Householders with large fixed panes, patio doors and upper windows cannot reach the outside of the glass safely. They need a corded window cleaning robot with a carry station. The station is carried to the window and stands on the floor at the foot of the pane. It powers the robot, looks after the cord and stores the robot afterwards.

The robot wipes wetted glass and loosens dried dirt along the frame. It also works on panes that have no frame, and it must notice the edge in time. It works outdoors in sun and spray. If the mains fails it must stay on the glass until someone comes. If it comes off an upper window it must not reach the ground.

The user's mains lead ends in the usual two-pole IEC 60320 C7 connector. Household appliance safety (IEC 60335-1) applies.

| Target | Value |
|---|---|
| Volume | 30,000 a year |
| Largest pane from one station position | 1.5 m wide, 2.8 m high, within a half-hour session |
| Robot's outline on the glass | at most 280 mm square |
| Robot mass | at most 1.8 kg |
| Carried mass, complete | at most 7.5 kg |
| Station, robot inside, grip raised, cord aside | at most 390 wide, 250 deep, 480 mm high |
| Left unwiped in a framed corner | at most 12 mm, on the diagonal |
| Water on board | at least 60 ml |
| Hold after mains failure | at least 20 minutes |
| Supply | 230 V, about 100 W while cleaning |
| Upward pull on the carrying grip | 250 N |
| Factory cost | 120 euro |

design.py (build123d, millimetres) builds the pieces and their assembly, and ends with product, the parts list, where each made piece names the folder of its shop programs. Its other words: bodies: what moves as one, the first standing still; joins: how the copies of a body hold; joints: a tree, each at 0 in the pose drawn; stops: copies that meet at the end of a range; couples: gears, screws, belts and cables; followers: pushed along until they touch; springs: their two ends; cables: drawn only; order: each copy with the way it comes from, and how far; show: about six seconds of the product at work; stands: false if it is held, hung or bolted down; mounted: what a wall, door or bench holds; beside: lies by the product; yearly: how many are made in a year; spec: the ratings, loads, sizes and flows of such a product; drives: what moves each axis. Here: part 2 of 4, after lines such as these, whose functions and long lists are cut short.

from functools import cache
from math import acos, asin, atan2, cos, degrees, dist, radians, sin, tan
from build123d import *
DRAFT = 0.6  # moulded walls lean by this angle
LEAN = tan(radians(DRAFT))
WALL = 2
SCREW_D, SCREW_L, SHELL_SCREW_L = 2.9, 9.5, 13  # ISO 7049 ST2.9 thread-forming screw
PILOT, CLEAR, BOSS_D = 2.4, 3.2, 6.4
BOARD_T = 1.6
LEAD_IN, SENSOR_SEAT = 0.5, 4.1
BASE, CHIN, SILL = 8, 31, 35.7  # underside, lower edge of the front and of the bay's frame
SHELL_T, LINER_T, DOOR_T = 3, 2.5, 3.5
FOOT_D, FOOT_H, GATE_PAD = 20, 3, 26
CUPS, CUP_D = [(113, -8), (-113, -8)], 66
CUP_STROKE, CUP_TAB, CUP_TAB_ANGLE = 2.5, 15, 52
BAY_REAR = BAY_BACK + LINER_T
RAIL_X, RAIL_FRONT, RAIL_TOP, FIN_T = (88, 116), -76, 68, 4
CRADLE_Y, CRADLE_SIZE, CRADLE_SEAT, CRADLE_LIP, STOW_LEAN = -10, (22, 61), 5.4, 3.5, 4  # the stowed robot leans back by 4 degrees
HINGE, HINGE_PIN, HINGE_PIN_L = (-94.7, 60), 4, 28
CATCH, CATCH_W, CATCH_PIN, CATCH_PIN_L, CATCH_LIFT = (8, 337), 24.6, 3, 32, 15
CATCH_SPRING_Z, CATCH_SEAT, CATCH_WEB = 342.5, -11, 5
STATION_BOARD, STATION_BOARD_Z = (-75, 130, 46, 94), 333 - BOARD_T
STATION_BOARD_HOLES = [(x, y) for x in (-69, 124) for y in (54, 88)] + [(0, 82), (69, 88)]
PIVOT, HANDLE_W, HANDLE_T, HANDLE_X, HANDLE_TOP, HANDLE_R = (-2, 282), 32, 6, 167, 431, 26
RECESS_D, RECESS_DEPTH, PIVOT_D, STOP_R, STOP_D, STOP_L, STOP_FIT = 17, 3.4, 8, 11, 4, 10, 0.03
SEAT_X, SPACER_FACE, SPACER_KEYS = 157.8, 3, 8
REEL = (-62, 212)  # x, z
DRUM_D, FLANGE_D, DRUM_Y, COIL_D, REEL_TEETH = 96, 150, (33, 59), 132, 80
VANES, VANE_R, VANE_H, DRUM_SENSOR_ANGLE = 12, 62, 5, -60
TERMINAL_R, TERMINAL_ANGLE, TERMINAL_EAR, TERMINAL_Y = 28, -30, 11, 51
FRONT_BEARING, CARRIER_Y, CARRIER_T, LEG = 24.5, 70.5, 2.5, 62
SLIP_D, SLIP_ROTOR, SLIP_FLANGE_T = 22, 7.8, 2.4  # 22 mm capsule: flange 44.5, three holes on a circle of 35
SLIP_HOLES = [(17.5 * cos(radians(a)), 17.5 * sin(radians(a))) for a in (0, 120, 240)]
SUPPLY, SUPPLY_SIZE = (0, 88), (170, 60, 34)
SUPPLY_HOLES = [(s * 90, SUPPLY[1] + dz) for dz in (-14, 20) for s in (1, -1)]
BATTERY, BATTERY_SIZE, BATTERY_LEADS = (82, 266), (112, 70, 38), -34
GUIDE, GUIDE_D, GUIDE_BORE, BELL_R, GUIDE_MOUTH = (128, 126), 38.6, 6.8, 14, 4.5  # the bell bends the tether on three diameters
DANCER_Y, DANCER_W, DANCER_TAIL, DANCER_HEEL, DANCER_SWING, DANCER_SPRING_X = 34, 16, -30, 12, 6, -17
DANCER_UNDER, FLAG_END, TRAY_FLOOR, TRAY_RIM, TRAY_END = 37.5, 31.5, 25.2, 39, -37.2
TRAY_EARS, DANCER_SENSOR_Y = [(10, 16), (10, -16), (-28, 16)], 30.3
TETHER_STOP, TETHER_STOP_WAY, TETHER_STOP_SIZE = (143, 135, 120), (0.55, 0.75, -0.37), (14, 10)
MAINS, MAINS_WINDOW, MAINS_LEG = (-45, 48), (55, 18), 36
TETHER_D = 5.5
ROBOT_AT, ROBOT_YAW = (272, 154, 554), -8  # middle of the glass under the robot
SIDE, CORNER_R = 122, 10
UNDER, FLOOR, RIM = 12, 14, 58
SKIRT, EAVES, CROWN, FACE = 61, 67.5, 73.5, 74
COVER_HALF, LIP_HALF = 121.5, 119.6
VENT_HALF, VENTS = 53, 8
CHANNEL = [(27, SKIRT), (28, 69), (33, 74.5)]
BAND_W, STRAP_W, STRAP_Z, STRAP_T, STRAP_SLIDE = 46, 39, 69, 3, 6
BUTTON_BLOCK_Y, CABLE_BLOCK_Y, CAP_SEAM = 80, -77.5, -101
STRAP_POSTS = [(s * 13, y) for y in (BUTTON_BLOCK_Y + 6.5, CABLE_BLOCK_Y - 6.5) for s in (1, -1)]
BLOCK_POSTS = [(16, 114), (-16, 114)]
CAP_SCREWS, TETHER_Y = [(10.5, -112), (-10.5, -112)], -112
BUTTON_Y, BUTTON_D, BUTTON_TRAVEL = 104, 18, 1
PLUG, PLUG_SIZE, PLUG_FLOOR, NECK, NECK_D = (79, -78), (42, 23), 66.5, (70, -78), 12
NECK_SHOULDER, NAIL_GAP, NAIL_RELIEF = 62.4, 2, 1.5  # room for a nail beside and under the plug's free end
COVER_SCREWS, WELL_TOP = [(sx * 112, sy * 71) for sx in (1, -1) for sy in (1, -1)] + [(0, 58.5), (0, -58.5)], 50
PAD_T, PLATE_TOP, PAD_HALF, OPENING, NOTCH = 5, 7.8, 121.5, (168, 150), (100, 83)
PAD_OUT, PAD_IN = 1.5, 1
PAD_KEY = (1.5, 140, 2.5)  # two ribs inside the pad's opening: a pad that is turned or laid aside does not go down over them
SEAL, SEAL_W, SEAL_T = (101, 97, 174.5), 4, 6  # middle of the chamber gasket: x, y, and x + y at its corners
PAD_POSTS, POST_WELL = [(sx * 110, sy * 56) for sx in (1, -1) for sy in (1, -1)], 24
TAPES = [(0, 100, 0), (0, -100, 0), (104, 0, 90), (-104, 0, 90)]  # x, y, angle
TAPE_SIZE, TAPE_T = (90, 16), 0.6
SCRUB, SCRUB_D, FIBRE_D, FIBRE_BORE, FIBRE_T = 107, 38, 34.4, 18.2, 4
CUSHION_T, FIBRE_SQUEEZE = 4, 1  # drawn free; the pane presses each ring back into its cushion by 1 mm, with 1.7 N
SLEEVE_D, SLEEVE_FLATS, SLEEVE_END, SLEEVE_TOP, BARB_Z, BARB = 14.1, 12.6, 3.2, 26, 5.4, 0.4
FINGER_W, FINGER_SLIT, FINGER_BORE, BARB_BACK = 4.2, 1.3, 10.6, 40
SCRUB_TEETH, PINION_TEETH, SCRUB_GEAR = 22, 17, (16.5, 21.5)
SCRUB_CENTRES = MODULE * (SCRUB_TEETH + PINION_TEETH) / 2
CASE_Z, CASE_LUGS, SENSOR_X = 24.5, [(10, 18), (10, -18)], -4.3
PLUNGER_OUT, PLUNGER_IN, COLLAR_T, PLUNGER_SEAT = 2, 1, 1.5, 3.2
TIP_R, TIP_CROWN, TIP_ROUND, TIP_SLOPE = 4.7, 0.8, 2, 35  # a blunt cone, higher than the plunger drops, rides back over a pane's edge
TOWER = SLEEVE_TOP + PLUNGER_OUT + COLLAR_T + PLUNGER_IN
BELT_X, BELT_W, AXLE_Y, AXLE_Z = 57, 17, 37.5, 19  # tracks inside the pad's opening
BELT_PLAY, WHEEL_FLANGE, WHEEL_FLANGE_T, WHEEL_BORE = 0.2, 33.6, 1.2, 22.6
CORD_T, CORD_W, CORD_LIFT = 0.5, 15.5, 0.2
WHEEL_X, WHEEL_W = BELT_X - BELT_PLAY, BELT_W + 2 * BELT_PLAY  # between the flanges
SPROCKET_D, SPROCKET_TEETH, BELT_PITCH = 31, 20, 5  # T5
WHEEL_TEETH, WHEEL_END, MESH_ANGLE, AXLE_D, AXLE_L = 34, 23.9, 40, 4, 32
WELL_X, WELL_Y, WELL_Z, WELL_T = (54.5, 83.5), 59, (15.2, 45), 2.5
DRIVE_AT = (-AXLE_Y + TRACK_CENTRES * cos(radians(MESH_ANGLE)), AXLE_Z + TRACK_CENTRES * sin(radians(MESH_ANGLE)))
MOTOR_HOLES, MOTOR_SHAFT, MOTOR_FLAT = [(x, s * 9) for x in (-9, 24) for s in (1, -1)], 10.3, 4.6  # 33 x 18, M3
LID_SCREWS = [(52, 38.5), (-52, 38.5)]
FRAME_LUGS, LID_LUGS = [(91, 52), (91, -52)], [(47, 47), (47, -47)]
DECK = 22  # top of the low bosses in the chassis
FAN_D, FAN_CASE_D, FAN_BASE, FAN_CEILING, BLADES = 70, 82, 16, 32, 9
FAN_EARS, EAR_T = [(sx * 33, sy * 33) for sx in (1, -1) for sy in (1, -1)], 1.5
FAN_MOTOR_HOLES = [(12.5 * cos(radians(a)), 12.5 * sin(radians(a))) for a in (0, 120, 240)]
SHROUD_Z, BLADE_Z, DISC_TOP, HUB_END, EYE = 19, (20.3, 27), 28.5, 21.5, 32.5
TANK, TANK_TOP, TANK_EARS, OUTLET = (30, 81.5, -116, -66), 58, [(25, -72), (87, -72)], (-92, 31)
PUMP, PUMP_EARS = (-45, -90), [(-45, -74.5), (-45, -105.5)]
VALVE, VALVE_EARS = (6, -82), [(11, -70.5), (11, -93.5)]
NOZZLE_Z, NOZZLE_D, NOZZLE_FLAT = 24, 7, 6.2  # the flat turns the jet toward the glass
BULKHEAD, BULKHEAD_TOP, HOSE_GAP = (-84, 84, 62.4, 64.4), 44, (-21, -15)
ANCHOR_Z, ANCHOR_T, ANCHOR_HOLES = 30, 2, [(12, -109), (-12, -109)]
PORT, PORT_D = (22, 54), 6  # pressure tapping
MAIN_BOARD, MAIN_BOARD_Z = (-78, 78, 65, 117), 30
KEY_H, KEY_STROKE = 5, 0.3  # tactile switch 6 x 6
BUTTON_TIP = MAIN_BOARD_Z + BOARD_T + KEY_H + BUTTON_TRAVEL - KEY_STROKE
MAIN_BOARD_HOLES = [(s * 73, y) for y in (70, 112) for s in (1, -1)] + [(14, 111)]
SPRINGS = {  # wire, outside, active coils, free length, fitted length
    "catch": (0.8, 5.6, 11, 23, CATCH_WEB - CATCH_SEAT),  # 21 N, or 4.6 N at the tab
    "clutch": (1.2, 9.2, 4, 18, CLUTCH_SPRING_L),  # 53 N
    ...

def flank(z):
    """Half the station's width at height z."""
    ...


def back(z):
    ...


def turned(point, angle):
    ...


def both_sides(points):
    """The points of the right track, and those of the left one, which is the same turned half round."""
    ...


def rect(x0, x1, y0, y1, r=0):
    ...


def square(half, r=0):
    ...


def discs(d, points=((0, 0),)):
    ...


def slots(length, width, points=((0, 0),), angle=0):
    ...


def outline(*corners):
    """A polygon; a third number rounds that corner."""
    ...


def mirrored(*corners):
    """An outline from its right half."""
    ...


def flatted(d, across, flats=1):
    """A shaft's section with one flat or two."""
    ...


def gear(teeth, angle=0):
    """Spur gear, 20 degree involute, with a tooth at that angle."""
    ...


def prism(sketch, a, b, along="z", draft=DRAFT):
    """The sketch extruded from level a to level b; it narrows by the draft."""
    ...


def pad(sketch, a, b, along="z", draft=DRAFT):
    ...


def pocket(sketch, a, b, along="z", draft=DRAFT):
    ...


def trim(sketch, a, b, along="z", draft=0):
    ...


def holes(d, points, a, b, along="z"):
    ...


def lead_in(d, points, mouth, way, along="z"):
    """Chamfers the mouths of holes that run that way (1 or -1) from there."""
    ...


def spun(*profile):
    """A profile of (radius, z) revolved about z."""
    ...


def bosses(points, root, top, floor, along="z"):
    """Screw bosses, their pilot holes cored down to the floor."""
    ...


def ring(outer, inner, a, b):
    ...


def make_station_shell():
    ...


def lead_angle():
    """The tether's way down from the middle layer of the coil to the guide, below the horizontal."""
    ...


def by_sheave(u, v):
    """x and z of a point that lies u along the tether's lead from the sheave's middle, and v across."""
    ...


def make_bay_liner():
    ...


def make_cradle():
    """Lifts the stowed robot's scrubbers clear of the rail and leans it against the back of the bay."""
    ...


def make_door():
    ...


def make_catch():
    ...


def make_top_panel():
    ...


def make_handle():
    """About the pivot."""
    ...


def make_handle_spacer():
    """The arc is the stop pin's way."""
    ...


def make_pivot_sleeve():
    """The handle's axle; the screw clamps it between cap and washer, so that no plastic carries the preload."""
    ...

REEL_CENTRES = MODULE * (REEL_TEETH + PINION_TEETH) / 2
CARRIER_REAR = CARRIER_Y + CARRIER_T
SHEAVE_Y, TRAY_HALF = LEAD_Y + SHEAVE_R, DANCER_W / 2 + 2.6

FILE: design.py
# ---------------------------------------------------------------- robot: chassis and cover
CORNERS = [(SCRUB, SCRUB, 225), (-SCRUB, SCRUB, 315), (-SCRUB, -SCRUB, 45), (SCRUB, -SCRUB, 135)]  # x, y, way to the motor
SCRUBBERS = [c[:2] for c in CORNERS]
CORNER_SCREWS = [(x + turned(lug, a)[0], y + turned(lug, a)[1]) for x, y, a in CORNERS for lug in CASE_LUGS]
CORNER_PINIONS = [(x + turned((SCRUB_CENTRES, 0), a)[0], y + turned((SCRUB_CENTRES, 0), a)[1]) for x, y, a in CORNERS]
INTAKE_HOLES = [turned((5.7 * k, 0), 60 / k * n) for k in range(1, 5) for n in range(6 * k)]
NOZZLE_SEAT = SIDE - 1.2
BUTTON_GUIDE = FACE - WALL - BUTTON_TRAVEL - 0.6  # the button bottoms on its switch before it meets this


def vent_windows():
    pitch = 2 * VENT_HALF / VENTS
    with BuildSketch() as s:
        with GridLocations(2 * SIDE - 4, pitch, 2, VENTS):
            Rectangle(14, pitch - 1.6)
    return s.sketch


def nozzle_seat():
    return Pos(0, NOZZLE_Z) * Rot(Z=-90) * flatted(NOZZLE_D + 0.1, NOZZLE_FLAT + 0.1)


@cache
def make_chassis():
    with BuildPart() as p:
        pad(square(SIDE, CORNER_R), RIM, UNDER)
        fillet(p.faces().sort_by(Axis.Z)[0].edges(), 1.2)
        pocket(square(SIDE - WALL, CORNER_R - WALL), RIM, FLOOR)
        pocket(vent_windows(), RIM, RIM - 4, draft=3)
        # perforated fan intake and the two track windows
        pad(discs(66), UNDER, 7, draft=45)
        pocket(discs(63.5), FLOOR, 9, draft=45)
        holes(3.4, INTAKE_HOLES, 7, 9)
        for s in (1, -1):
            pocket(rect(s * WELL_X[0], s * WELL_X[1], -WELL_Y, WELL_Y, 1), UNDER, FLOOR, draft=0)
        # scrubber bushes, and collars that keep the pinions on their shafts
        pad(discs(7.6, CORNER_PINIONS), FLOOR, SCRUB_GEAR[0] + 1.1)
        pocket(discs(4.4, CORNER_PINIONS), SCRUB_GEAR[0] + 1.1, FLOOR)
        pad(discs(19, SCRUBBERS), FLOOR, SCRUB_GEAR[0] - 0.3)
        holes(SLEEVE_D + 0.35, SCRUBBERS, UNDER, DECK)
        # wells for the cover's screws and the pad's springs
        pad(discs(11.4, COVER_SCREWS), FLOOR, WELL_TOP)
        pad(rect(*BULKHEAD), FLOOR, WELL_TOP)
        for s in (1, -1):
            pocket(rect(s * 7, s * (BULKHEAD[1] + 1), BULKHEAD[2] - 1, BULKHEAD[3] + 1), WELL_TOP, BULKHEAD_TOP)
        pocket(rect(*HOSE_GAP, BULKHEAD[2] - 2, BULKHEAD[3] + 2), BULKHEAD_TOP, FLOOR + 5)
        pocket(discs(7.4, COVER_SCREWS), UNDER, WELL_TOP - WALL)
        holes(CLEAR, COVER_SCREWS, WELL_TOP - 3, WELL_TOP)
        pad(discs(15, PAD_POSTS), FLOOR, POST_WELL + WALL)
        pocket(discs(10.8, PAD_POSTS), UNDER, POST_WELL)
        for x, y in PAD_POSTS:  # radial slots centre the plate whatever its shrinkage
            pocket(slots(7.8, 6.3, [(x, y)], degrees(atan2(y, x))), POST_WELL - 1, POST_WELL + WALL, draft=0)
        bosses(FAN_EARS + both_sides(FRAME_LUGS + LID_LUGS) + TANK_EARS + PUMP_EARS + VALVE_EARS, FLOOR, DECK, FLOOR - 0.5)
        bosses(CORNER_SCREWS, FLOOR, CASE_Z, FLOOR)
        bosses(MAIN_BOARD_HOLES, FLOOR, MAIN_BOARD_Z, FLOOR)
        bosses(ANCHOR_HOLES, FLOOR, ANCHOR_Z, FLOOR)
        pad(discs(PORT_D + 4, [PORT]), FLOOR, FLOOR + 5)
        holes(PORT_D + 0.2, [PORT], FLOOR, FLOOR + 5)
        holes(2, [PORT], UNDER, FLOOR)
        # nozzle seats in both ends
        for s in (1, -1):
            pad(rect(-6, 6, s * (SIDE - 4.2), s * (SIDE - 1.5)), FLOOR, NOZZLE_Z + 6)
            pocket(nozzle_seat(), s * (SIDE - 6), s * SIDE, "y", 0)
            holes(NOZZLE_D + 4, [(0, NOZZLE_Z)], s * NOZZLE_SEAT, s * SIDE, "y")
    return p.part


def crown(drop=0):
    with BuildSketch() as s:
        with BuildLine():
            over = 1.1
            edge = CROWN - (CROWN - EAVES) * over ** 2 - drop
            ThreePointArc((-COVER_HALF * over, edge), (0, CROWN - drop), (COVER_HALF * over, edge))
            Polyline((COVER_HALF * over, edge), (COVER_HALF * over, 0), (-COVER_HALF * over, 0), (-COVER_HALF * over, edge))
        make_face()
    return s.sketch


def channel(out=0):
    (x0, z0), (x1, z1), (x2, z2) = CHANNEL
    return mirrored((x0 + out, z0 - out), (x1 + out, z1 - out * 0.4), (x2 + out * 1.4, z2), (x2 + out * 1.4 + 1, z2 + 5))


def plug_recess(out=0):
    return slots(PLUG_SIZE[0] + 1 + NAIL_GAP + 2 * out, PLUG_SIZE[1] + 1 + 2 * out, [(PLUG[0] + NAIL_GAP / 2, PLUG[1])])


def cover_room(wall):
    with BuildPart() as p:
        pad(square(LIP_HALF + 0.2 - wall, CORNER_R - 2.2 - wall), WELL_TOP - 5, FACE + 2)
        trim(crown(wall), -130, 130, "y")
        pocket(channel(wall), -130, 130, "y", 0)
        pocket(plug_recess(wall), FACE, PLUG_FLOOR - wall)
    return p.part


@cache
def make_cover():
    under = SKIRT - WALL
    with BuildPart() as p:
        pad(square(COVER_HALF, CORNER_R - 0.5), SKIRT, FACE + 2)
        trim(crown(), -130, 130, "y")
        fillet(p.faces().sort_by(Axis.Z)[-1].edges(), 2.5)
        pad(square(LIP_HALF, CORNER_R - 2.4), SKIRT, RIM - 2)
        add(cover_room(WALL), mode=Mode.SUBTRACT)
        pocket(channel(), -130, 130, "y", 0)
        for s in (1, -1):
            pocket(rect(s * (LIP_HALF - 5), s * (LIP_HALF + 5), -VENT_HALF, VENT_HALF), RIM - 3, SKIRT, draft=3)
        pocket(plug_recess(), FACE, PLUG_FLOOR)
        holes(NECK_D + 4.6, [NECK], PLUG_FLOOR - 3, PLUG_FLOOR)
        bosses(COVER_SCREWS[:4], EAVES - 0.3, WELL_TOP, EAVES - 2)
        bosses(COVER_SCREWS[4:], under + 0.5, WELL_TOP, under)
        # under the band: seats of the strap, the button's guide, the tether's way
        for posts, y, top in ((STRAP_POSTS[:2], BUTTON_BLOCK_Y + 1, STRAP_Z), (STRAP_POSTS[2:], CABLE_BLOCK_Y - 1, STRAP_Z - 0.4)):
            pad(discs(10, posts), SKIRT, top)
            pad(rect(-BAND_W / 2 + 2.5, BAND_W / 2 - 2.5, y - 0.9, y + 0.9), SKIRT, top)
        pocket(discs(BOSS_D + 0.4, STRAP_POSTS), STRAP_Z, SKIRT)
        holes(CLEAR, STRAP_POSTS + BLOCK_POSTS, under, SKIRT)
        pad(discs(7, [(0, BUTTON_Y)]), SKIRT, BUTTON_GUIDE)
        pocket(discs(4.4, [(0, BUTTON_Y)]), FACE - WALL, under)
        pad(discs(BOSS_D, CAP_SCREWS), under + 0.5, under - 6)
        pocket(discs(PILOT, CAP_SCREWS), SKIRT, under - 6)
        holes(8.2, [(0, TETHER_Y)], under, SKIRT)
    return p.part


def band_block(y0, y1, room0, room1):
    """A cap of the band, hollow from below between room0 and room1."""
    half = BAND_W / 2
    with BuildPart() as p:
        pad(rect(-half, half, y0, y1, 1.2), SKIRT, FACE)
        fillet(p.faces().sort_by(Axis.Z)[-1].edges(), 0.6)
        pocket(rect(WALL - half, half - WALL, room0, room1), SKIRT, FACE - WALL)
    return p.part


@cache
def make_button_block():
    with BuildPart() as p:
        add(band_block(BUTTON_BLOCK_Y, COVER_HALF, BUTTON_BLOCK_Y - 2, COVER_HALF - WALL))
        bosses(STRAP_POSTS[:2] + BLOCK_POSTS, FACE - WALL, SKIRT, FACE - WALL)
        holes(BUTTON_D + 0.5, [(0, BUTTON_Y)], FACE - WALL, FACE)
    return p.part


@cache
def make_cable_block():
    with BuildPart() as p:
        add(band_block(CAP_SEAM, CABLE_BLOCK_Y, CAP_SEAM + WALL, CABLE_BLOCK_Y + 2))
        bosses(STRAP_POSTS[2:], FACE - WALL, SKIRT, FACE - WALL)
    return p.part


@cache
def make_cable_cap():
    with BuildPart() as p:
        add(band_block(-COVER_HALF, CAP_SEAM - 0.3, WALL - COVER_HALF, CAP_SEAM - 0.3 - WALL))
        pad(discs(9.2, CAP_SCREWS), FACE - WALL, SKIRT)
        pocket(discs(6.1, CAP_SCREWS), FACE, SKIRT + WALL)
        holes(CLEAR, CAP_SCREWS, SKIRT, SKIRT + 3)
        holes(8.6, [(0, TETHER_Y)], FACE - WALL, FACE)
    return p.part


@cache
def make_strain_relief():
    bore = TETHER_D / 2
    with BuildPart() as p:
        add(spun((bore, RIM), (3.9, RIM), (4, SKIRT), (5.4, SKIRT), (5.3, FACE - WALL), (4.2, FACE - WALL), (3.9, FACE + 3), (bore + 0.2, FACE + 3)))
    return p.part


def strap_ends():
    return STRAP_POSTS[2][1] - STRAP_SLIDE - 7, STRAP_POSTS[0][1] + 6.5


@cache
def make_strap():
    with BuildPart() as p:
        pad(rect(-STRAP_W / 2, STRAP_W / 2, *strap_ends(), 2), 0, STRAP_T, draft=0)
        holes(BOSS_D + 0.2, STRAP_POSTS[:2], 0, STRAP_T)
        pocket(slots(BOSS_D + 0.2 + STRAP_SLIDE, BOSS_D + 0.2, [(x, y - STRAP_SLIDE / 2) for x, y in STRAP_POSTS[2:]], 90), 0, STRAP_T, draft=0)
    return p.part


@cache
def make_button():
    r, under = BUTTON_D / 2, FACE - WALL
    with BuildPart() as p:
        add(spun((0, BUTTON_TIP), (1.7, BUTTON_TIP), (2.1, under), (r - 1.8, under), (r - 1.7, under - 1.4), (r + 1.1, under - 1.4), (r + 1.1, under),
                 (r, under), (r - 0.1, FACE + 0.2, 0.4), (r - 3, FACE - 0.4, 10), (0, FACE - 0.5)))
    return p.part


@cache
def make_filler_plug():
    with BuildPart() as p:
        pad(slots(*PLUG_SIZE, [PLUG]), PLUG_FLOOR, FACE, draft=2)
        trim(crown(-0.3), -130, 130, "y")
        fillet(p.faces().sort_by(Axis.Z)[-1].edges(), 1)
        x, y = PLUG[0] + PLUG_SIZE[0] / 2, PLUG[1]
        pocket(rect(x - 8, x + 5, y - PLUG_SIZE[1], y + PLUG_SIZE[1]), PLUG_FLOOR, PLUG_FLOOR + NAIL_RELIEF, draft=45)
        pad(discs(NECK_D + 0.7, [NECK]), PLUG_FLOOR, PLUG_FLOOR - 7, draft=2)
        pocket(discs(NECK_D - 4, [NECK]), PLUG_FLOOR - 7, PLUG_FLOOR + 2, draft=2)
        holes(1, [NECK], PLUG_FLOOR, FACE)  # lets air into the tank
    return p.part


# ---------------------------------------------------------------- robot: wiping pad and its sprung plate
def pad_corners():
    a, b = NOTCH
    return [turned(c, angle) + (r,) for angle in (0, 90, 180, 270) for *c, r in ((PAD_HALF, b, 3), (a, b, 6), (b, a, 6), (b, PAD_HALF, 3))]


def frame_corners(w, h, r):
    return [(w / 2, -h / 2, r), (w / 2, h / 2, r), (-w / 2, h / 2, r), (-w / 2, -h / 2, r)]


def pad_outline():
    return outline(*pad_corners())


@cache
def make_wiping_pad():
    with BuildPart() as p:
        pad(pad_outline(), 0, PAD_T, draft=0)
        pocket(outline(*frame_corners(*OPENING, 4)), 0, PAD_T, draft=0)
    return p.part


def tape_sketch(out=0):
    with BuildSketch() as s:
        with Locations(*[Pos(x, y) * Rot(Z=a) for x, y, a in TAPES]):
            Rectangle(TAPE_SIZE[0] + 2 * out, TAPE_SIZE[1] + 2 * out)
    return s.sketch


@cache
def make_pad_plate():
    with BuildPart() as p:
        pad(pad_outline(), UNDER - PAD_IN, PAD_T)
        with BuildSketch(mode=Mode.PRIVATE) as tray:
            add(pad_outline())
            offset(amount=-1.8)
        pocket(tray.sketch, UNDER, PLATE_TOP)
        (thick, long, high), edge = PAD_KEY, OPENING[0] / 2 - 0.3
        pocket(outline(*frame_corners(2 * (edge - thick), OPENING[1] + 2, 4)), PAD_T, PLATE_TOP, draft=0)
        for s in (1, -1):
            pad(rect(s * (edge - thick), s * edge, -long / 2, long / 2), PAD_T, PAD_T - high, draft=3)
        pocket(tape_sketch(0.4), PAD_T, PAD_T + 2 * TAPE_T)
        holes(7.6, COVER_SCREWS[:4], PAD_T, PLATE_TOP)
        bosses(PAD_POSTS, PLATE_TOP, POST_WELL + WALL + PAD_OUT, PLATE_TOP)
    return p.part


TRACK_GASKET, TRACK_GASKET_W, TRACK_GASKET_T = (WELL_X[1] - WELL_X[0], 2 * WELL_Y), 3.1, 2  # opening, width, thickness
FAN_GASKET, NECK_GASKET = (78, 65, 3), (22, NECK_D + 3.8, 3)  # outside, bore, thickness


def seal_corners(out):
    """The chamber's gasket runs over the middle of the pad, so that the vacuum loads the tracks and not the pad."""
    x, y, diagonal = SEAL[0] + out, SEAL[1] + out, SEAL[2] + out / cos(radians(45))
    quarter = [(x, diagonal - x), (diagonal - y, y)]
    half = quarter + [(-u, v) for u, v in quarter[::-1]]
    return [(s * u, s * v, 8 + out) for s in (1, -1) for u, v in half]


def track_gasket_corners(out):
    w, h = TRACK_GASKET
    return frame_corners(w + 2 * out, h + 2 * out, 3 if out else 1)


def gasket(outside, opening, t):
    with BuildPart() as p:
        pad(outside, 0, t, draft=0)
        pocket(opening, 0, t, draft=0)
    return p.part


@cache
def make_chamber_gasket():
    """6 mm squeezed to 4.2; it is drawn free, half of the squeeze in each face."""
    return gasket(outline(*seal_corners(SEAL_W / 2)), outline(*seal_corners(-SEAL_W / 2)), SEAL_T)


@cache
def make_track_gasket():
    return gasket(outline(*track_gasket_corners(TRACK_GASKET_W)), outline(*track_gasket_corners(0)), TRACK_GASKET_T)


@cache
def make_fan_gasket():
    return gasket(discs(FAN_GASKET[0]), discs(FAN_GASKET[1]), FAN_GASKET[2])


@cache
def make_neck_gasket():
    """Keeps what is spilt at the filler out of the robot."""
    return gasket(discs(NECK_GASKET[0]), discs(NECK_GASKET[1]), NECK_GASKET[2])


# ---------------------------------------------------------------- robot: track module
def arch(out):
    return mirrored((WELL_Y + out, 5), (WELL_Y + out, WELL_Z[1] + out, 5 + out))


AXLES = [(-AXLE_Y, AXLE_Z), (AXLE_Y, AXLE_Z)]
MOTOR_FACE = WELL_X[1] + WELL_T
AXLE_END = MOTOR_FACE - 1.2


def track_motor_holes():
    return [(DRIVE_AT[0] + u, DRIVE_AT[1] + v) for u, v in MOTOR_HOLES]


def lugs(points, wall):
    """Feet that reach from a wall across x to their screws."""
    for x, y in points:
        tip = x + (4.5 if x > wall else -4.5)
        root = abs(x - wall) * LEAN
        with BuildPart(mode=Mode.PRIVATE) as foot:
            pad(rect(y - 6, y + 6, DECK - root, DECK + WALL + root), wall, tip, "x")
            trim(outline((wall, y - 5), (tip, y - 4.5, 3), (tip, y + 4.5, 3), (wall, y + 5)), DECK - 1, DECK + WALL + 1)
        add(foot.part)
    holes(CLEAR, points, DECK - 1, DECK + WALL + 1)


@cache
def make_track_frame():
    mouth, wall = WELL_X
    with BuildPart() as p:
        pad(arch(WELL_T), mouth, MOTOR_FACE, "x")
        pocket(arch(0.2), mouth, wall, "x")
        pocket(rect(-70, 70, 0, WELL_Z[0] + (MOTOR_FACE - mouth) * LEAN), MOTOR_FACE, mouth, "x")
        pad(discs(7.8, AXLES), wall, WHEEL_X + WHEEL_END + 0.3, "x")
        holes(AXLE_D - 0.03, AXLES, mouth, AXLE_END, "x")
        lead_in(AXLE_D - 0.3, AXLES, WHEEL_X + WHEEL_END + 0.3, 1, "x")
        pad(discs(BOSS_D + 0.8, LID_SCREWS), wall, mouth, "x")
        pocket(discs(PILOT, LID_SCREWS), mouth, mouth + 11, "x")
        pocket(discs(3.6, LID_SCREWS), MOTOR_FACE, mouth + 13, "x")
        # seat of the shaft's O-ring
        pad(discs(12, [DRIVE_AT]), wall, wall - 1.2, "x")
        holes(6.4, [DRIVE_AT], wall - 2, MOTOR_FACE, "x")
        holes(8.5, [DRIVE_AT], MOTOR_FACE - 2.1, MOTOR_FACE, "x")
        holes(3.4, track_motor_holes(), wall, MOTOR_FACE, "x")
        lugs(FRAME_LUGS, MOTOR_FACE - 1)
    return p.part


@cache
def make_track_lid():
    mouth, outer = WELL_X[0], WELL_X[0] - WELL_T
    with BuildPart() as p:
        pad(arch(WELL_T), mouth, outer, "x")
        pad(arch(0), mouth, mouth + 1.2, "x", 3)
        pocket(arch(-1.4), mouth + 1.2, mouth, "x", 3)
        pocket(rect(40, 100, -70, 70), 0, WELL_Z[0], draft=0)
        pad(discs(7.8, AXLES), mouth, WHEEL_X - WHEEL_FLANGE_T - 0.3, "x")
        pad(discs(7.8, AXLES), outer, outer - 1.5, "x")
        holes(AXLE_D + 0.1, AXLES, BELT_X, AXLE_END - AXLE_L - 0.6, "x")
        holes(CLEAR, LID_SCREWS, outer, mouth, "x")
        lugs(LID_LUGS, outer + 1)
    return p.part


def sprocket(end):
    """Toothed wheel for the T5 belt, with a flange, cored from the lid's side."""
    flange = WHEEL_W
    with BuildPart() as p:
        pad(discs(SPROCKET_D), flange, 0)
        with BuildSketch(mode=Mode.PRIVATE) as grooves:
            with PolarLocations(SPROCKET_D / 2, SPROCKET_TEETH):
                add(outline((-1.8, -1), (0.6, -1.7), (0.6, 1.7), (-1.8, 1)))
        pocket(grooves.sketch, 0, flange)
        pad(discs(WHEEL_FLANGE), flange, flange + WHEEL_FLANGE_T, draft=0)
        pocket(discs(WHEEL_BORE), 0, flange - 1)
        pad(discs(9), flange - 1, 0)
        pad(discs(9), flange, end)
    return p.part


def axle_bore():
    """Two core pins meet in the middle."""
    for end in (0, WHEEL_END):
        pocket(discs(AXLE_D + 0.4), end, WHEEL_END / 2)


@cache
def make_drive_sprocket():
    root = WHEEL_W + WHEEL_FLANGE_T
    with BuildPart() as p:
        add(sprocket(WHEEL_END))
        pad(gear(WHEEL_TEETH, MESH_ANGLE), root, WHEEL_END, draft=0)
        pocket(discs(20.6), WHEEL_END, root + 0.3)
        pad(discs(8.8), root, WHEEL_END)
        axle_bore()
    return p.part


@cache
def make_idler():
    with BuildPart() as p:
        add(sprocket(WHEEL_END))
        axle_bore()
    return p.part


@cache
def make_wheel_flange():
    """Guides the belt's inner edge. It is pressed into the wheel once the belt is on, and the lid's boss keeps it there."""
    r, spigot, bore = WHEEL_FLANGE / 2, WHEEL_BORE / 2 + 0.03, AXLE_D / 2 + 0.3
    with BuildPart() as p:
        add(spun((bore, -WHEEL_FLANGE_T), (r, -WHEEL_FLANGE_T), (r, -0.3), (r - 1, 0), (spigot, 0), (spigot - 0.03, 3), (spigot - LEAD_IN, 3 + LEAD_IN),
                 (spigot - 1.2, 3 + LEAD_IN), (spigot - 1.3, 0), (bore, 0)))
    return p.part


def belt_stations(r, shift=0):
    """A place for each tooth round the loop at radius r, or that part of a pitch further on; x points outward."""
    run = round(2 * AXLE_Y / BELT_PITCH)
    half = [Pos(AXLE_Y - (k + shift) * BELT_PITCH, r) * Rot(Z=90) for k in range(run)]
    half += [Pos(-AXLE_Y, 0) * Rot(Z=90 + (k + shift) * 360 / SPROCKET_TEETH) * Pos(r, 0) for k in range(SPROCKET_TEETH // 2)]
    return half + [Rot(Z=180) * place for place in half]


@cache
def make_belt_cord():
    """Wound on the mandrel at the pitch line. It stretches 0.1% under the full pull, so fixed centres keep the teeth in mesh."""
    with BuildPart() as p:
        with BuildSketch(Plane.XY.offset((BELT_W - CORD_W) / 2)):
            SlotCenterToCenter(2 * AXLE_Y, SPROCKET_D + 2 * (CORD_LIFT + CORD_T))
            SlotCenterToCenter(2 * AXLE_Y, SPROCKET_D + 2 * CORD_LIFT, mode=Mode.SUBTRACT)
        extrude(amount=CORD_W)
    return p.part


@cache
def make_track_belt():
    with BuildPart() as p:
        with BuildSketch():
            SlotCenterToCenter(2 * AXLE_Y, 2 * AXLE_Z)
            SlotCenterToCenter(2 * AXLE_Y, SPROCKET_D, mode=Mode.SUBTRACT)
            with Locations(*belt_stations(SPROCKET_D / 2)):
                add(outline((-1.2, -0.8), (0.3, -1.25), (0.3, 1.25), (-1.2, 0.8)))
            with Locations(*belt_stations(SPROCKET_D / 2, 0.5)):  # left by the mandrel's noses, on which the cord is wound
                Rectangle(2 * CORD_LIFT + 0.2, 0.8, mode=Mode.SUBTRACT)
            with Locations(*belt_stations(AXLE_Z)):
                Rectangle(1.6, 1.5, mode=Mode.SUBTRACT)
        extrude(amount=BELT_W)
        add(make_belt_cord(), mode=Mode.SUBTRACT)
    return p.part


def pinion_bore():
    """A slip fit: the flat carries the torque and retaining compound takes up the play."""
    return flatted(6.05, 5.55)


@cache
def make_drive_pinion():
    with BuildPart() as p:
        pad(gear(PINION_TEETH), MOTOR_FLAT, MOTOR_SHAFT, draft=0)
        pocket(pinion_bore(), MOTOR_FLAT, MOTOR_SHAFT, draft=0)
    return p.part


# ---------------------------------------------------------------- robot: suction fan
def fan_ears():
    with BuildSketch() as s:
        Circle(FAN_CASE_D / 2)
        for angle in (45, 135):
            SlotOverall(2 * FAN_EARS[0][0] / cos(radians(45)) + 9, 9, rotation=angle)
    return s.sketch


@cache
def make_fan_base():
    rim = DECK + EAR_T
    with BuildPart() as p:
        pad(fan_ears(), DECK, rim, draft=0)
        pad(discs(FAN_CASE_D), DECK, FAN_BASE)
        pocket(discs(FAN_CASE_D - 2 * WALL), rim, FAN_BASE + WALL)
        pad(discs(EYE - 1.2), FAN_BASE + WALL, BLADE_Z[0] + 0.3)
        add(spun((0, FAN_BASE), (16, FAN_BASE), (14.3, FAN_BASE + 1.7, 2), (14.2, DECK), (0, DECK)), mode=Mode.SUBTRACT)
        holes(CLEAR, FAN_EARS, DECK, rim)
    return p.part


def fan_outlets():
    """Toward the two side vents only."""
    return prism(rect(-50, 50, -23, 23), DECK + EAR_T, FAN_CEILING - 1, draft=3)


@cache
def make_fan_housing():
    rim = DECK + EAR_T
    with BuildPart() as p:
        pad(fan_ears(), rim, rim + EAR_T, draft=2)
        pad(discs(FAN_CASE_D - 0.2), rim, FAN_CEILING + WALL)
        pocket(discs(FAN_CASE_D - 2 * WALL), rim, FAN_CEILING)
        add(fan_outlets(), mode=Mode.SUBTRACT)
        holes(12.2, [(0, 0)], FAN_CEILING, FAN_CEILING + WALL)
        holes(3.4, FAN_MOTOR_HOLES, FAN_CEILING, FAN_CEILING + WALL)
        holes(CLEAR, FAN_EARS, rim, rim + EAR_T)
    return p.part


@cache
def make_impeller():
    low, high = BLADE_Z
    with BuildPart() as p:
        pad(discs(FAN_D), high, DISC_TOP, draft=0)
        with BuildSketch(mode=Mode.PRIVATE) as blades:
            for k in range(BLADES):
                a = k * 360 / BLADES
                with BuildLine(mode=Mode.PRIVATE) as camber:
                    ThreePointArc(turned((18.4, 0), a), turned((26.5, 0), a + 32), turned((FAN_D / 2 - 0.9, 0), a + 56))
                SlotArc(camber.edge(), 1.4)
        pad(blades.sketch, high, low)
        pad(discs(9), high, HUB_END, draft=6)
        pocket(flatted(3.96, 3.46), low, DISC_TOP, draft=0)
    return p.part


@cache
def make_impeller_shroud():
    """Its collar centres it inside the blades."""
    low, eye = BLADE_Z[0], EYE / 2
    with BuildPart() as p:
        add(spun((eye, SHROUD_Z), (FAN_D / 2, SHROUD_Z), (FAN_D / 2, low), (17.7, low), (17.6, low + 1.2), (eye + 0.1, low + 1.2)))
    return p.part


# ---------------------------------------------------------------- robot: corner scrubber and edge plunger
CUP_TOP = UNDER - 0.5


@cache
def make_scrubber_cup():
    """The sleeve's two stiff flats turn it, and it clicks over the two fingers between them."""
    ceiling = FIBRE_T + CUSHION_T - FIBRE_SQUEEZE
    with BuildPart() as p:
        pad(discs(SCRUB_D), 3, ceiling + 2.5)
        fillet(p.faces().sort_by(Axis.Z)[-1].edges(), 1.5)
        pocket(discs(FIBRE_D + 0.3), 3, ceiling)
        pad(discs(FIBRE_BORE - 0.3), ceiling, 1.5)
        pad(discs(FIBRE_BORE - 0.3), ceiling + 2.5, CUP_TOP)
        pocket(discs(SLEEVE_D + 0.25) & square(SLEEVE_FLATS / 2 + 0.1), CUP_TOP, BARB_Z + 0.1)
        pocket(discs(SLEEVE_D + 0.5), 1.5, BARB_Z + 0.1)
    return p.part


@cache
def make_scrubber_ring():
    with BuildPart() as p:
        ring(FIBRE_D, FIBRE_BORE, 0, FIBRE_T)
    return p.part


@cache
def make_scrubber_cushion():
    """Very soft foam, 2.5 kPa at a quarter: the spring behind the fibre ring."""
    with BuildPart() as p:
        ring(FIBRE_D, FIBRE_BORE, 0, CUSHION_T)
    return p.part


@cache
def make_scrubber_sleeve():
    """Each finger gives 0.36 mm under 6 N, so the cup pulls off with about 17 N."""
    flat, crest = SLEEVE_FLATS / 2, BARB_Z - BARB / tan(radians(BARB_BACK))
    side = [(flat, CUP_TOP), (flat, BARB_Z), (flat + BARB, crest), (flat + BARB, crest - 0.3), (flat - 0.1, SLEEVE_END), (9, SLEEVE_END), (9, CUP_TOP)]
    with BuildPart() as p:
        pad(gear(SCRUB_TEETH), *SCRUB_GEAR[::-1])
        pad(discs(SLEEVE_D + 0.1), SCRUB_GEAR[1], SLEEVE_TOP)
        pad(discs(SLEEVE_D + 0.12), SCRUB_GEAR[0], CUP_TOP)
        pad(discs(SLEEVE_D), CUP_TOP, SLEEVE_END)
        for s in (1, -1):
            pocket(outline(*[(s * x, z) for x, z in side]), -8, 8, "y", 0)
            pocket(rect(-5, 5, s * (flat - 0.08), s * 9), SLEEVE_END, CUP_TOP)
            pocket(rect(-9, 9, s * FINGER_W / 2, s * (FINGER_W / 2 + FINGER_SLIT)), SLEEVE_END, CUP_TOP)
        add(spun((6.5, SLEEVE_END), (8, SLEEVE_END), (8, SLEEVE_END + 1.5)), mode=Mode.SUBTRACT)
        pocket(discs(10.45), SLEEVE_TOP, SLEEVE_END)
        pocket(discs(FINGER_BORE), SLEEVE_END, CUP_TOP)
    return p.part


@cache
def make_scrubber_pinion():
    with BuildPart() as p:
        pad(gear(PINION_TEETH), *SCRUB_GEAR, draft=0)
        pocket(discs(9), SCRUB_GEAR[0], SCRUB_GEAR[0] + 1.5, draft=3)
        pocket(flatted(2.96, 2.46), *SCRUB_GEAR, draft=0)
    return p.part


@cache
def make_edge_plunger():
    """The sensor sees a white print on its collar."""
    collar, shoulder = SLEEVE_TOP + PLUNGER_OUT, (TIP_R - TIP_CROWN) * tan(radians(TIP_SLOPE))
    with BuildPart() as p:
        add(spun((0, 0), (TIP_CROWN, 0, TIP_ROUND), (TIP_R, shoulder, 0.5), (5, collar), (6.5, collar), (6.5, collar + COLLAR_T), (0, collar + COLLAR_T)))
        pocket(discs(6.2), collar + COLLAR_T, PLUNGER_SEAT)
    return p.part


N20_HOLES = [(SCRUB_CENTRES, 4.5), (SCRUB_CENTRES, -4.5)]  # N20 gearmotor: two M1.6, 9 apart


def gear_case(out):
    with BuildSketch() as s:
        Circle(10.3 + out)
        with Locations((SCRUB_CENTRES, 0)):
            Circle(8.4 + out)
        add(outline((1.25, 10.2 + out), (1.25, -10.2 - out), (SCRUB_CENTRES + 1, -8.3 - out), (SCRUB_CENTRES + 1, 8.3 + out)))
    return s.sketch


@cache
def make_corner_housing():
    top = CASE_Z + WALL
    with BuildPart() as p:
        pad(gear_case(1.6), CASE_Z, top, draft=0)
        pad(slots(2 * CASE_LUGS[0][1] + 8, 8, [(CASE_LUGS[0][0], 0)], 90), CASE_Z, top, draft=0)
        pad(gear_case(1.5), CASE_Z, FLOOR + 0.4)
        pocket(gear_case(0), FLOOR, CASE_Z)
        pad(discs(18.2), top, TOWER + WALL)
        pad(discs(17.6), CASE_Z, SCRUB_GEAR[1] + 0.3)
        pad(discs(7, [(SENSOR_X, 0)]), TOWER + WALL, TOWER + 5.5)
        pocket(discs(SLEEVE_D + 0.4), SCRUB_GEAR[1], TOWER)
        pad(discs(3.6), TOWER, TOWER - 3, draft=3)
        pocket(discs(4.3, [(SENSOR_X, 0)]), TOWER + 5.5, TOWER)
        holes(4.1, [(SCRUB_CENTRES, 0)], CASE_Z, top)
        holes(1.8, N20_HOLES, CASE_Z, top)
        holes(CLEAR, CASE_LUGS, CASE_Z, top)
    return p.part


# ---------------------------------------------------------------- robot: tank and tether anchor
HOSE_SEAT = 3.7  # the 4 mm hose is drawn through it and seals there


def tank_plan(inset):
    x0, x1, y0, y1 = TANK
    return rect(x0 + inset, x1 - inset, y0 + inset, y1 - inset, 6 - inset)


@cache
def make_tank():
    with BuildPart() as p:
        pad(tank_plan(0), DECK + WALL, TANK_TOP)
        pad(discs(NECK_D + 9.4, [NECK]), TANK_TOP, NECK_SHOULDER)
        pad(discs(NECK_D + 3.9, [NECK]), NECK_SHOULDER, PLUG_FLOOR)
        pad(discs(7.6, [OUTLET]), TANK[0] + 1, TANK[0] - 3, "x", 3)
        pocket(tank_plan(WALL), DECK + WALL, TANK_TOP - WALL)
        pocket(discs(NECK_D + 5.4, [NECK]), TANK_TOP - WALL, NECK_SHOULDER - WALL)
        pocket(discs(NECK_D + 0.1, [NECK]), NECK_SHOULDER - WALL, PLUG_FLOOR)
        holes(HOSE_SEAT, [OUTLET], TANK[0] - 3, TANK[0] + 3, "x")
    return p.part

@cache
def make_tank_floor():
    (x0, y), (x1, _) = TANK_EARS
    with BuildPart() as p:
        pad(tank_plan(0), DECK, DECK + WALL, draft=0)
        pad(slots(x1 - x0 + 9, 9, [((x0 + x1) / 2, y)]), DECK, DECK + WALL, draft=0)
        pad(tank_plan(WALL + 0.1), DECK + WALL, DECK + WALL + 2, draft=3)
        pocket(tank_plan(WALL + 1.5), DECK + WALL + 2, DECK + WALL, draft=3)
        holes(CLEAR, TANK_EARS, DECK, DECK + WALL)
    return p.part


ANCHOR_OUTLINE = [(18, -117, 3), (18, -100, 3), (-18, -100, 3), (-18, -117, 3)]
EYE_PITCH = 6.5
ANCHOR_EYES = [(0, TETHER_Y), (0, TETHER_Y + EYE_PITCH)]  # the tether's aramid core is knotted through both


@cache
def make_tether_anchor():
    with BuildPart() as p:
        pad(outline(*ANCHOR_OUTLINE), 0, ANCHOR_T, draft=0)
        holes(CLEAR, ANCHOR_HOLES + ANCHOR_EYES, 0, ANCHOR_T)
    return p.part


# ---------------------------------------------------------------- boards and springs
def board(size, screw_holes):
    with BuildPart() as p:
        pad(rect(*size, 2), 0, BOARD_T, draft=0)
        holes(CLEAR, screw_holes, 0, BOARD_T)
    return p.part


@cache
def make_main_board():
    return board(MAIN_BOARD, MAIN_BOARD_HOLES)


@cache
def make_station_board():
    return board(STATION_BOARD, STATION_BOARD_HOLES)


def coil_spring(wire, outer, coils, free, fitted):
    with BuildPart() as p:
        ring(outer, outer - 2 * wire, 0, fitted)
    return p.part


@cache
def make_catch_spring():
    return coil_spring(*SPRINGS["catch"])


@cache
def make_clutch_spring():
    return coil_spring(*SPRINGS["clutch"])


@cache
def make_dancer_spring():
    return coil_spring(*SPRINGS["dancer"])


@cache
def make_pad_spring():
    return coil_spring(*SPRINGS["pad"])


@cache
def make_plunger_spring():
    return coil_spring(*SPRINGS["plunger"])


@cache
def make_button_spring():
    return coil_spring(*SPRINGS["button"])


# ---------------------------------------------------------------- bought pieces
def cross_recess(top, size):
    for angle in (0, 90):
        pocket(Rot(Z=angle) * rect(-size / 2, size / 2, -0.35, 0.35), top, top - 1.3, draft=0)


@cache
def make_tapping_screw(length=SCREW_L, flange=0):
    r = SCREW_D / 2
    head = [(flange / 2, 0), (flange / 2, 0.7), (2.75, 0.7)] if flange else [(2.75, 0)]
    with BuildPart() as p:
        add(spun((0, -length), (0.3, -length), (r, 2.3 - length), (r, 0), *head, (2.75, 1.4), (1.8, 2.4), (0, 2.4)))
        cross_recess(2.4, 2.8)
    return p.part


def machine_screw(d, length, head_d, head_h, crown_d):
    return spun((0, -length), (0.38 * d, -length), (d / 2, 0.12 * d - length), (d / 2, 0), (head_d / 2, 0), (head_d / 2, 0.4 * head_h), (crown_d / 2, head_h), (0, head_h))


def hexagon(across):
    with BuildSketch() as s:
        RegularPolygon(across / 2, 6, major_radius=False)
    return s.sketch


@cache
def make_motor_screw():
    with BuildPart() as p:
        add(machine_screw(3, 8, 5.6, 2.4, 3.4))
        cross_recess(2.4, 2.8)
    return p.part


@cache
def make_corner_motor_screw():
    with BuildPart() as p:
        add(machine_screw(1.6, 4, 3, 1.6, 2.9))
        pocket(hexagon(1.5), 1.6, 0.8, draft=0)
    return p.part


@cache
def make_pivot_screw():
    with BuildPart() as p:
        add(machine_screw(5, 25, 9.5, 2.75, 4.6))
        pocket(hexagon(3), 2.75, 1.1, draft=0)
    return p.part


@cache
def make_lock_nut(d=5, across=8, metal=4.7, height=6.2):
    with BuildPart() as p:
        pad(hexagon(across), 0, metal, draft=0)
        pad(discs(0.94 * across), metal, height, draft=15)
        holes(d, [(0, 0)], 0, height)
    return p.part


@cache
def make_washer(outer, bore, t):
    with BuildPart() as p:
        ring(outer, bore, 0, t)
    return p.part


@cache
def make_dowel(d, length):
    with BuildPart() as p:
        pad(discs(d), 0, length, draft=0)
        chamfer(p.edges().filter_by(GeomType.CIRCLE), d / 10)
    return p.part


@cache
def make_o_ring():
    with BuildPart() as p:
        Torus(3.75, 0.75)
    return p.part


@cache
def make_foot():
    with BuildPart() as p:
        pad(discs(FOOT_D), 0, -FOOT_H, draft=28)
    return p.part


@cache
def make_floor_cup():
    """The station's weight sets it, and lifting the tab lets the air back in."""
    r = CUP_D / 2
    with BuildPart() as p:
        add(spun((r, 0), (r, 1.5), (r - 7, 4), (12, BASE), (2.5, BASE), (2.5, 29), (0, 29), (0, 1.5), (12, 1.5), (r - 3, 0)))
        pad(outline((r - 4, 0.5), (r, 0.5), (r + 6, 2), (r + CUP_TAB, 3), (r + CUP_TAB, 5), (r + 5.5, 4), (r - 4, 2.5)), -6, 6, "y", 0)
    return p.part


@cache
def make_tether_stop():
    d, length = TETHER_STOP_SIZE
    with BuildPart() as p:
        add(spun((TETHER_D / 2, -length / 2), (d / 2, -length / 2, 2), (d / 2, length / 2, 1), (TETHER_D / 2, length / 2)))
    return p.part


@cache
def make_terminal_block():
    with BuildPart() as p:
        pad(rect(-7, 7, -10, 10, 1), 0, 12, draft=0)
        pad(rect(6, TERMINAL_EAR + 4, -4, 4, 1), 0, WALL, draft=0)
        holes(CLEAR, [(TERMINAL_EAR, 0)], 0, WALL)
        for s in (1, -1):
            holes(3, [(x, 7) for x in (-4, 0, 4)], s * 10, s * 4, "y")
    return p.part


def snap_in(w, h, depth, rim):
    """Body of a panel part, with a barb at each end behind the panel's wall."""
    pad(rect(-w / 2, w / 2, -h / 2, h / 2, 1), 0, -depth, draft=0)
    pad(rect(-w / 2 - rim, w / 2 + rim, -h / 2 - rim, h / 2 + rim, 1.5), 0, 2, draft=0)
    pad(mirrored((w / 2, -9), (w / 2 + 0.6, -SHELL_T - 0.2)), -2.5, 2.5, "y", 0)


@cache
def make_mains_inlet():
    with BuildPart() as p:  # IEC 60320 C8
        snap_in(24, 12, 18, 1.5)
        pocket(discs(9, [(-4.3, 0), (4.3, 0)]), 2, -13.5, draft=0)
        pad(discs(2.36, [(-4.3, 0), (4.3, 0)]), -14, -1, draft=0)
    return p.part


@cache
def make_mains_switch():
    with BuildPart() as p:
        snap_in(19, 12.7, 17, 1.1)
        pad(outline((-8, 2), (8, 2), (8, 5), (0, 3), (-8, 2.4)), -5, 5, "y", 0)
    return p.part


@cache
def make_power_supply():
    w, h, t = SUPPLY_SIZE
    ears = [(x - SUPPLY[0], SUPPLY[1] - z) for x, z in SUPPLY_HOLES]
    with BuildPart() as p:
        pad(rect(-w / 2, w / 2, -h / 2, h / 2, 3), -4, t - 4, draft=0)
        pad(rect(-w / 2 - 10, w / 2 + 10, 5 - h / 2, h / 2 - 11, 2), 0, WALL, draft=0)
        holes(3.4, ears, 0, WALL)
    return p.part


@cache
def make_battery():
    w, h, t = BATTERY_SIZE
    with BuildPart() as p:
        pad(rect(-w / 2, w / 2, -h / 2, h / 2, 6), 0, t, draft=0)
    return p.part


@cache
def make_gearmotor_case():
    """Worm gearbox 46 x 32 x 25 with a 370 motor and its encoder."""
    with BuildPart() as p:
        pad(rect(-15, 31, -16, 16, 2), 0, -25, draft=0)
        pad(discs(24.4, [(0, -12.6)]), 31, 62, "x", 0)
        pad(discs(20, [(0, -12.6)]), 62, 68, "x", 0)
        holes(3, MOTOR_HOLES, 0, -8)
        holes(6.06, [(0, 0)], 0, -20)
    return p.part


@cache
def make_gearmotor_shaft():
    with BuildPart() as p:
        pad(discs(6), -19.9, MOTOR_FLAT, draft=0)
        pad(flatted(6, 5.5), MOTOR_FLAT, MOTOR_SHAFT, draft=0)
        chamfer(p.faces().sort_by(Axis.Z)[-1].edges(), 0.4)
    return p.part


@cache
def make_corner_motor_case():
    with BuildPart() as p:
        pad(rect(-6, 6, -5, 5), 0, -9, draft=0)
        pad(flatted(12, 10, 2).rotate(Axis.Z, 90), -9, -24, draft=0)
        pad(discs(4), 0, 0.7, draft=0)
        holes(1.6, [(4.5, 0), (-4.5, 0)], 0, -3)
        holes(3.06, [(0, 0)], 1, -8)
    return p.part


@cache
def make_corner_motor_shaft():
    with BuildPart() as p:
        pad(discs(3), -7.9, 5, draft=0)
        pad(flatted(3, 2.5), 5, 10, draft=0)
        chamfer(p.faces().sort_by(Axis.Z)[-1].edges(), 0.3)
    return p.part


@cache
def make_fan_stator():
    with BuildPart() as p:
        pad(discs(36), 0, -22, draft=0)
        pad(discs(12), 0, WALL, draft=0)
        holes(3, FAN_MOTOR_HOLES, 0, -8)
        holes(4.06, [(0, 0)], WALL, -21)
        holes(17, [(0, 0)], -3, -18)
    return p.part


FAN_THREAD = (FAN_CEILING + WALL - HUB_END - 0.6, 18.5)  # M3, from the motor's face


@cache
def make_fan_rotor():
    collar, (thread, tip) = FAN_CEILING + WALL - DISC_TOP, FAN_THREAD
    with BuildPart() as p:
        pad(discs(4), -20.9, collar, draft=0)
        pad(discs(7), WALL + 0.3, collar, draft=0)
        pad(flatted(4, 3.5), collar, thread, draft=0)
        chamfer(p.faces().sort_by(Axis.Z)[-1].edges().filter_by(GeomType.CIRCLE), 0.3)
        pad(discs(3), thread, tip, draft=0)
        pad(discs(16.4), -3.2, -17.8, draft=0)
    return p.part


@cache
def make_slip_ring_case():
    with BuildPart() as p:
        pad(discs(SLIP_D), 0, 21, draft=0)
        pad(discs(44.5), 0, SLIP_FLANGE_T, draft=0)
        holes(5.4, SLIP_HOLES, 0, SLIP_FLANGE_T)
        holes(SLIP_ROTOR + 0.06, [(0, 0)], 0, 14)
    return p.part


@cache
def make_slip_ring_rotor():
    with BuildPart() as p:
        pad(discs(SLIP_ROTOR), -9, 13.9, draft=0)
        chamfer(p.edges().sort_by(Axis.Z)[0], LEAD_IN)
    return p.part


@cache
def make_tether_coil():
    a, b = DRUM_Y
    with BuildPart() as p:
        add(spun((DRUM_D / 2, a + 3.5), (DRUM_D / 2 + 3.5, a + 0.3), (COIL_D / 2, a + 0.3, 2.5), (COIL_D / 2, b - 0.3, 2.5), (DRUM_D / 2, b - 0.3)))
    return p.part


PUMP_Z, PUMP_PORTS = 12.5, [(-5, 9), (5, 9)]  # inlet, outlet
VALVE_PORTS, VALVE_REAR = [(-3, 9), (3, 14)], (-6, 4.5)  # inlet and front outlet in its end, rear outlet in its side


@cache
def make_pump():
    ears = [(x - PUMP[0], y - PUMP[1]) for x, y in PUMP_EARS]
    with BuildPart() as p:
        pad(slots(40, 10, angle=90), 0, WALL, draft=0)
        pad(rect(-9, 9, -10.5, 10.5, 2), WALL, 23, draft=0)
        pad(discs(20, [(0, PUMP_Z)]), -9, -34, "x", 0)
        pad(discs(3.6, PUMP_PORTS), 9, 16, "x", 3)
        holes(1.6, PUMP_PORTS, 16, 4, "x")
        holes(CLEAR, ears, 0, WALL)
    return p.part


@cache
def make_valve():
    ears = [(x - VALVE[0], y - VALVE[1]) for x, y in VALVE_EARS]
    with BuildPart() as p:
        pad(slots(dist(*ears) + 9, 9, [(ears[0][0], 0)], 90), 0, WALL, draft=0)
        pad(rect(-10, 10, -6.5, 6.5, 1), WALL, 18, draft=0)
        pad(discs(3.6, VALVE_PORTS), -10, -16, "x", 3)
        holes(1.6, VALVE_PORTS, -16, -8, "x")
        pad(discs(3.6, [VALVE_REAR]), -6.5, -12.5, "y", 3)
        holes(1.6, [VALVE_REAR], -12.5, -5, "y")
        holes(CLEAR, ears, 0, WALL)
    return p.part


@cache
def make_nozzle():
    r = NOZZLE_D / 2
    with BuildPart() as p:
        add(spun((0.3, 0.9), (r + 1.5, 0.7), (r + 1.5, 0), (r, 0), (r, -4.5), (1.7, -4.8), (1.7, -8), (2, -8), (1.4, -11), (0.8, -11), (0.8, -0.5)))
        for s in (1, -1):
            pad(outline((s * 3, -3.1), (s * (r + 0.45), -3.1), (s * (r - 0.1), -4.5), (s * 3, -4.5)), -0.8, 0.8, "y", 0)
        pocket(rect(-r, r, NOZZLE_FLAT - r, r + 1), -5, 0, draft=0)
        pocket(slots(4, 0.8), 1, -0.3, draft=0)  # the slot that spreads the jet
    return p.part


@cache
def make_sinker():
    with BuildPart() as p:
        add(spun((0.8, 0), (1.9, 0), (1.9, 4), (4, 4), (4, 14, 1.5), (0.8, 14)))
    return p.part


@cache
def make_optical_sensor():
    with BuildPart() as p:
        pad(discs(4), 0, -5.3, draft=0)
        pad(rect(-3, 3, -3.5, 3.5, 1), 0, 5, draft=0)
    return p.part


@cache
def make_pressure_sensor():
    with BuildPart() as p:
        pad(discs(PORT_D), 0, -4.5, draft=0)
        pad(rect(-5, 5, -5, 5, 1), 0, 7, draft=0)
        holes(2, [(0, 0)], -4.5, 2)
    return p.part


@cache
def make_switch_case():
    with BuildPart() as p:
        pad(square(3, 0.3), 0, 3.5, draft=0)
        holes(3.56, [(0, 0)], 1 - KEY_STROKE - 0.02, 3.5)
    return p.part


@cache
def make_switch_stem():
    with BuildPart() as p:
        pad(discs(3.5), 1, KEY_H, draft=0)
    return p.part


@cache
def make_tape():
    with BuildPart() as p:
        pad(rect(-TAPE_SIZE[0] / 2, TAPE_SIZE[0] / 2, -TAPE_SIZE[1] / 2, TAPE_SIZE[1] / 2), 0, TAPE_T, draft=0)
    return p.part


@cache
def make_remote():
    with BuildPart() as p:
        pad(rect(-22, 22, -7, 7, 2), 0, 168, draft=0)
        pad(discs(11, [(s * 11.5, z) for z in (156, 100, 79) for s in (1, -1)] + [(0, 90)]), -7, -8, "y", 10)
        ring_key = [(0, 127)]
        pad(discs(34, ring_key), -7, -8, "y", 10)
        holes(16, ring_key, -8, -7, "y")
        pad(discs(14, ring_key), -7, -8.2, "y", 10)
    return p.part


@cache
def make_rope():
    """A hank: a bundle of strands, tied round its waist."""
    with BuildSketch() as bundle:
        Circle(21)
        with PolarLocations(21, 14):
            Circle(4.2)
    with BuildPart() as p:
        for s in (1, -1):
            rows = [(0, 0.62), (16, 0.66), (38, 0.95), (56, 1), (70, 0.75), (76, 0.3)]
            loft([Plane.YZ.offset(s * x) * bundle.sketch.scale(f) for x, f in rows], ruled=True)
        for x in (-9, -3, 3, 9):
            with Locations(Pos(x, 0, 0) * Rot(Y=90)):
                Torus(15.5, 2.9)
    return p.part


# ---------------------------------------------------------------- places
ROBOT = Pos(*ROBOT_AT) * Rot(Z=ROBOT_YAW) * Rot(X=90)
OVER = Rot(X=180)
TRACKS = [ROBOT, ROBOT * Rot(Z=180)]  # right, left
CORNER_FRAMES = [ROBOT * Pos(x, y) * Rot(Z=a) for x, y, a in CORNERS]


def facing(origin, z_dir, x_dir):
    return Plane(origin, x_dir, z_dir).location


def behind(x, y, z):
    """A place whose z points to the station's rear."""
    return facing((x, y, z), (0, 1, 0), (1, 0, 0))


def across(x, y, z, side=1):
    """A place whose z points along x, to that side."""
    return facing((x, y, z), (side, 0, 0), (0, 1, 0) if side > 0 else (0, 0, 1))


def on_robot(points, z, flip=False):
    return [ROBOT * Pos(x, y, z) * (OVER if flip else Pos()) for x, y in points]


def at_pivots(x, inward=False):
    return [across(s * x, *PIVOT, side=s) * (OVER if inward else Pos()) for s in (1, -1)]


REEL_FRAME = behind(REEL[0], 0, REEL[1])
DANCER_FRAME = behind(by_sheave(0, 0)[0], 0, by_sheave(0, 0)[1]) * Rot(Z=lead_angle())
DANCER_AXIS, SHEAVE_AXIS = [DANCER_FRAME * Pos(0, 0, y) * Rot(X=90) for y in (DANCER_Y, SHEAVE_Y)]
DANCER_SENSOR = DANCER_FRAME * facing((TRAY_END, 0, DANCER_SENSOR_Y), (-1, 0, 0), (0, 0, 1))
DRUM_SENSOR = REEL_FRAME * Pos(*turned((VANE_R, 0), DRUM_SENSOR_ANGLE), CARRIER_REAR)
TERMINAL_IN_DRUM = Rot(Z=TERMINAL_ANGLE) * Pos(TERMINAL_R, 0, TERMINAL_Y) * OVER
TERMINAL = REEL_FRAME * TERMINAL_IN_DRUM
MAINS_FRAME = behind(MAINS[0], 0, MAINS[1])
STOP_FRAME = Plane(TETHER_STOP, z_dir=TETHER_STOP_WAY).location
CRADLES = [Pos(s * sum(RAIL_X) / 2, CRADLE_Y, RAIL_TOP + 1 - (BAY_REAR - CRADLE_Y) * LEAN) * Rot(X=DRAFT) for s in (1, -1)]
REEL_MOTOR_AT = (REEL[0] - REEL_CENTRES, CARRIER_REAR, REEL[1])
GEARMOTORS = [t * facing((MOTOR_FACE, *DRIVE_AT), (-1, 0, 0), (0, 1, 0)) for t in TRACKS] + [facing(REEL_MOTOR_AT, (0, -1, 0), (0, 0, -1))]
PINIONS = [t * facing((MOTOR_FACE, *DRIVE_AT), (-1, 0, 0), (0, *turned((1, 0), MESH_ANGLE))) for t in TRACKS] + [facing(REEL_MOTOR_AT, (0, -1, 0), (-1, 0, 0))]
CORNER_MOTORS = [c * Pos(SCRUB_CENTRES, 0, CASE_Z + WALL) * OVER for c in CORNER_FRAMES]
FAN_MOTOR = ROBOT * Pos(0, 0, FAN_CEILING + WALL) * OVER
START_SWITCH = ROBOT * Pos(0, BUTTON_Y, MAIN_BOARD_Z + BOARD_T)
PAD_TAPES = [ROBOT * Pos(x, y, PAD_T) * Rot(Z=a) for x, y, a in TAPES]
BEARINGS = [REEL_FRAME * Pos(0, 0, y) for y in (FRONT_BEARING, CARRIER_Y)]
RECESS_X = HANDLE_X + HANDLE_T - RECESS_DEPTH
SLEEVE_X = flank(PIVOT[1] - 7.5) - SHELL_T
NUT_SEAT = SLEEVE_X - 1.2
GUIDE_FRAME = facing((GUIDE[0], back(GUIDE[1]) - SHELL_T, GUIDE[1]), (0, 1, -LEAN), (1, 0, 0))
SPARE_PAD = Pos(-160, 300, 0)

if __name__ == "__main__":
    screw, flange_screw = make_tapping_screw(), make_tapping_screw(flange=9)
    assembly = Compound(children=[
        Location() * make_station_shell(),  # Station shell-1
        Location() * make_bay_liner(),  # Bay liner-1
        *[place * make_cradle() for place in CRADLES],  # Cradle
        Location() * make_top_panel(),  # Top panel-1
        Location() * make_door(),  # Door-1
        *[across(s * (RAIL_X[0]), *HINGE, side=s) * make_dowel(HINGE_PIN, HINGE_PIN_L) for s in (1, -1)],  # Hinge pin
        Location() * make_catch(),  # Catch-1
        across(-CATCH_PIN_L / 2, *CATCH) * make_dowel(CATCH_PIN, CATCH_PIN_L),  # Catch pin-1
        behind(0, CATCH_SEAT, CATCH_SPRING_Z) * make_catch_spring(),  # Catch spring-1
        Pos(0, *PIVOT) * make_handle(),  # Handle-1
        *[place * make_handle_spacer() for place in at_pivots(SEAT_X)],  # Handle spacer
        *[place * make_pivot_sleeve() for place in at_pivots(SLEEVE_X)],  # Pivot sleeve
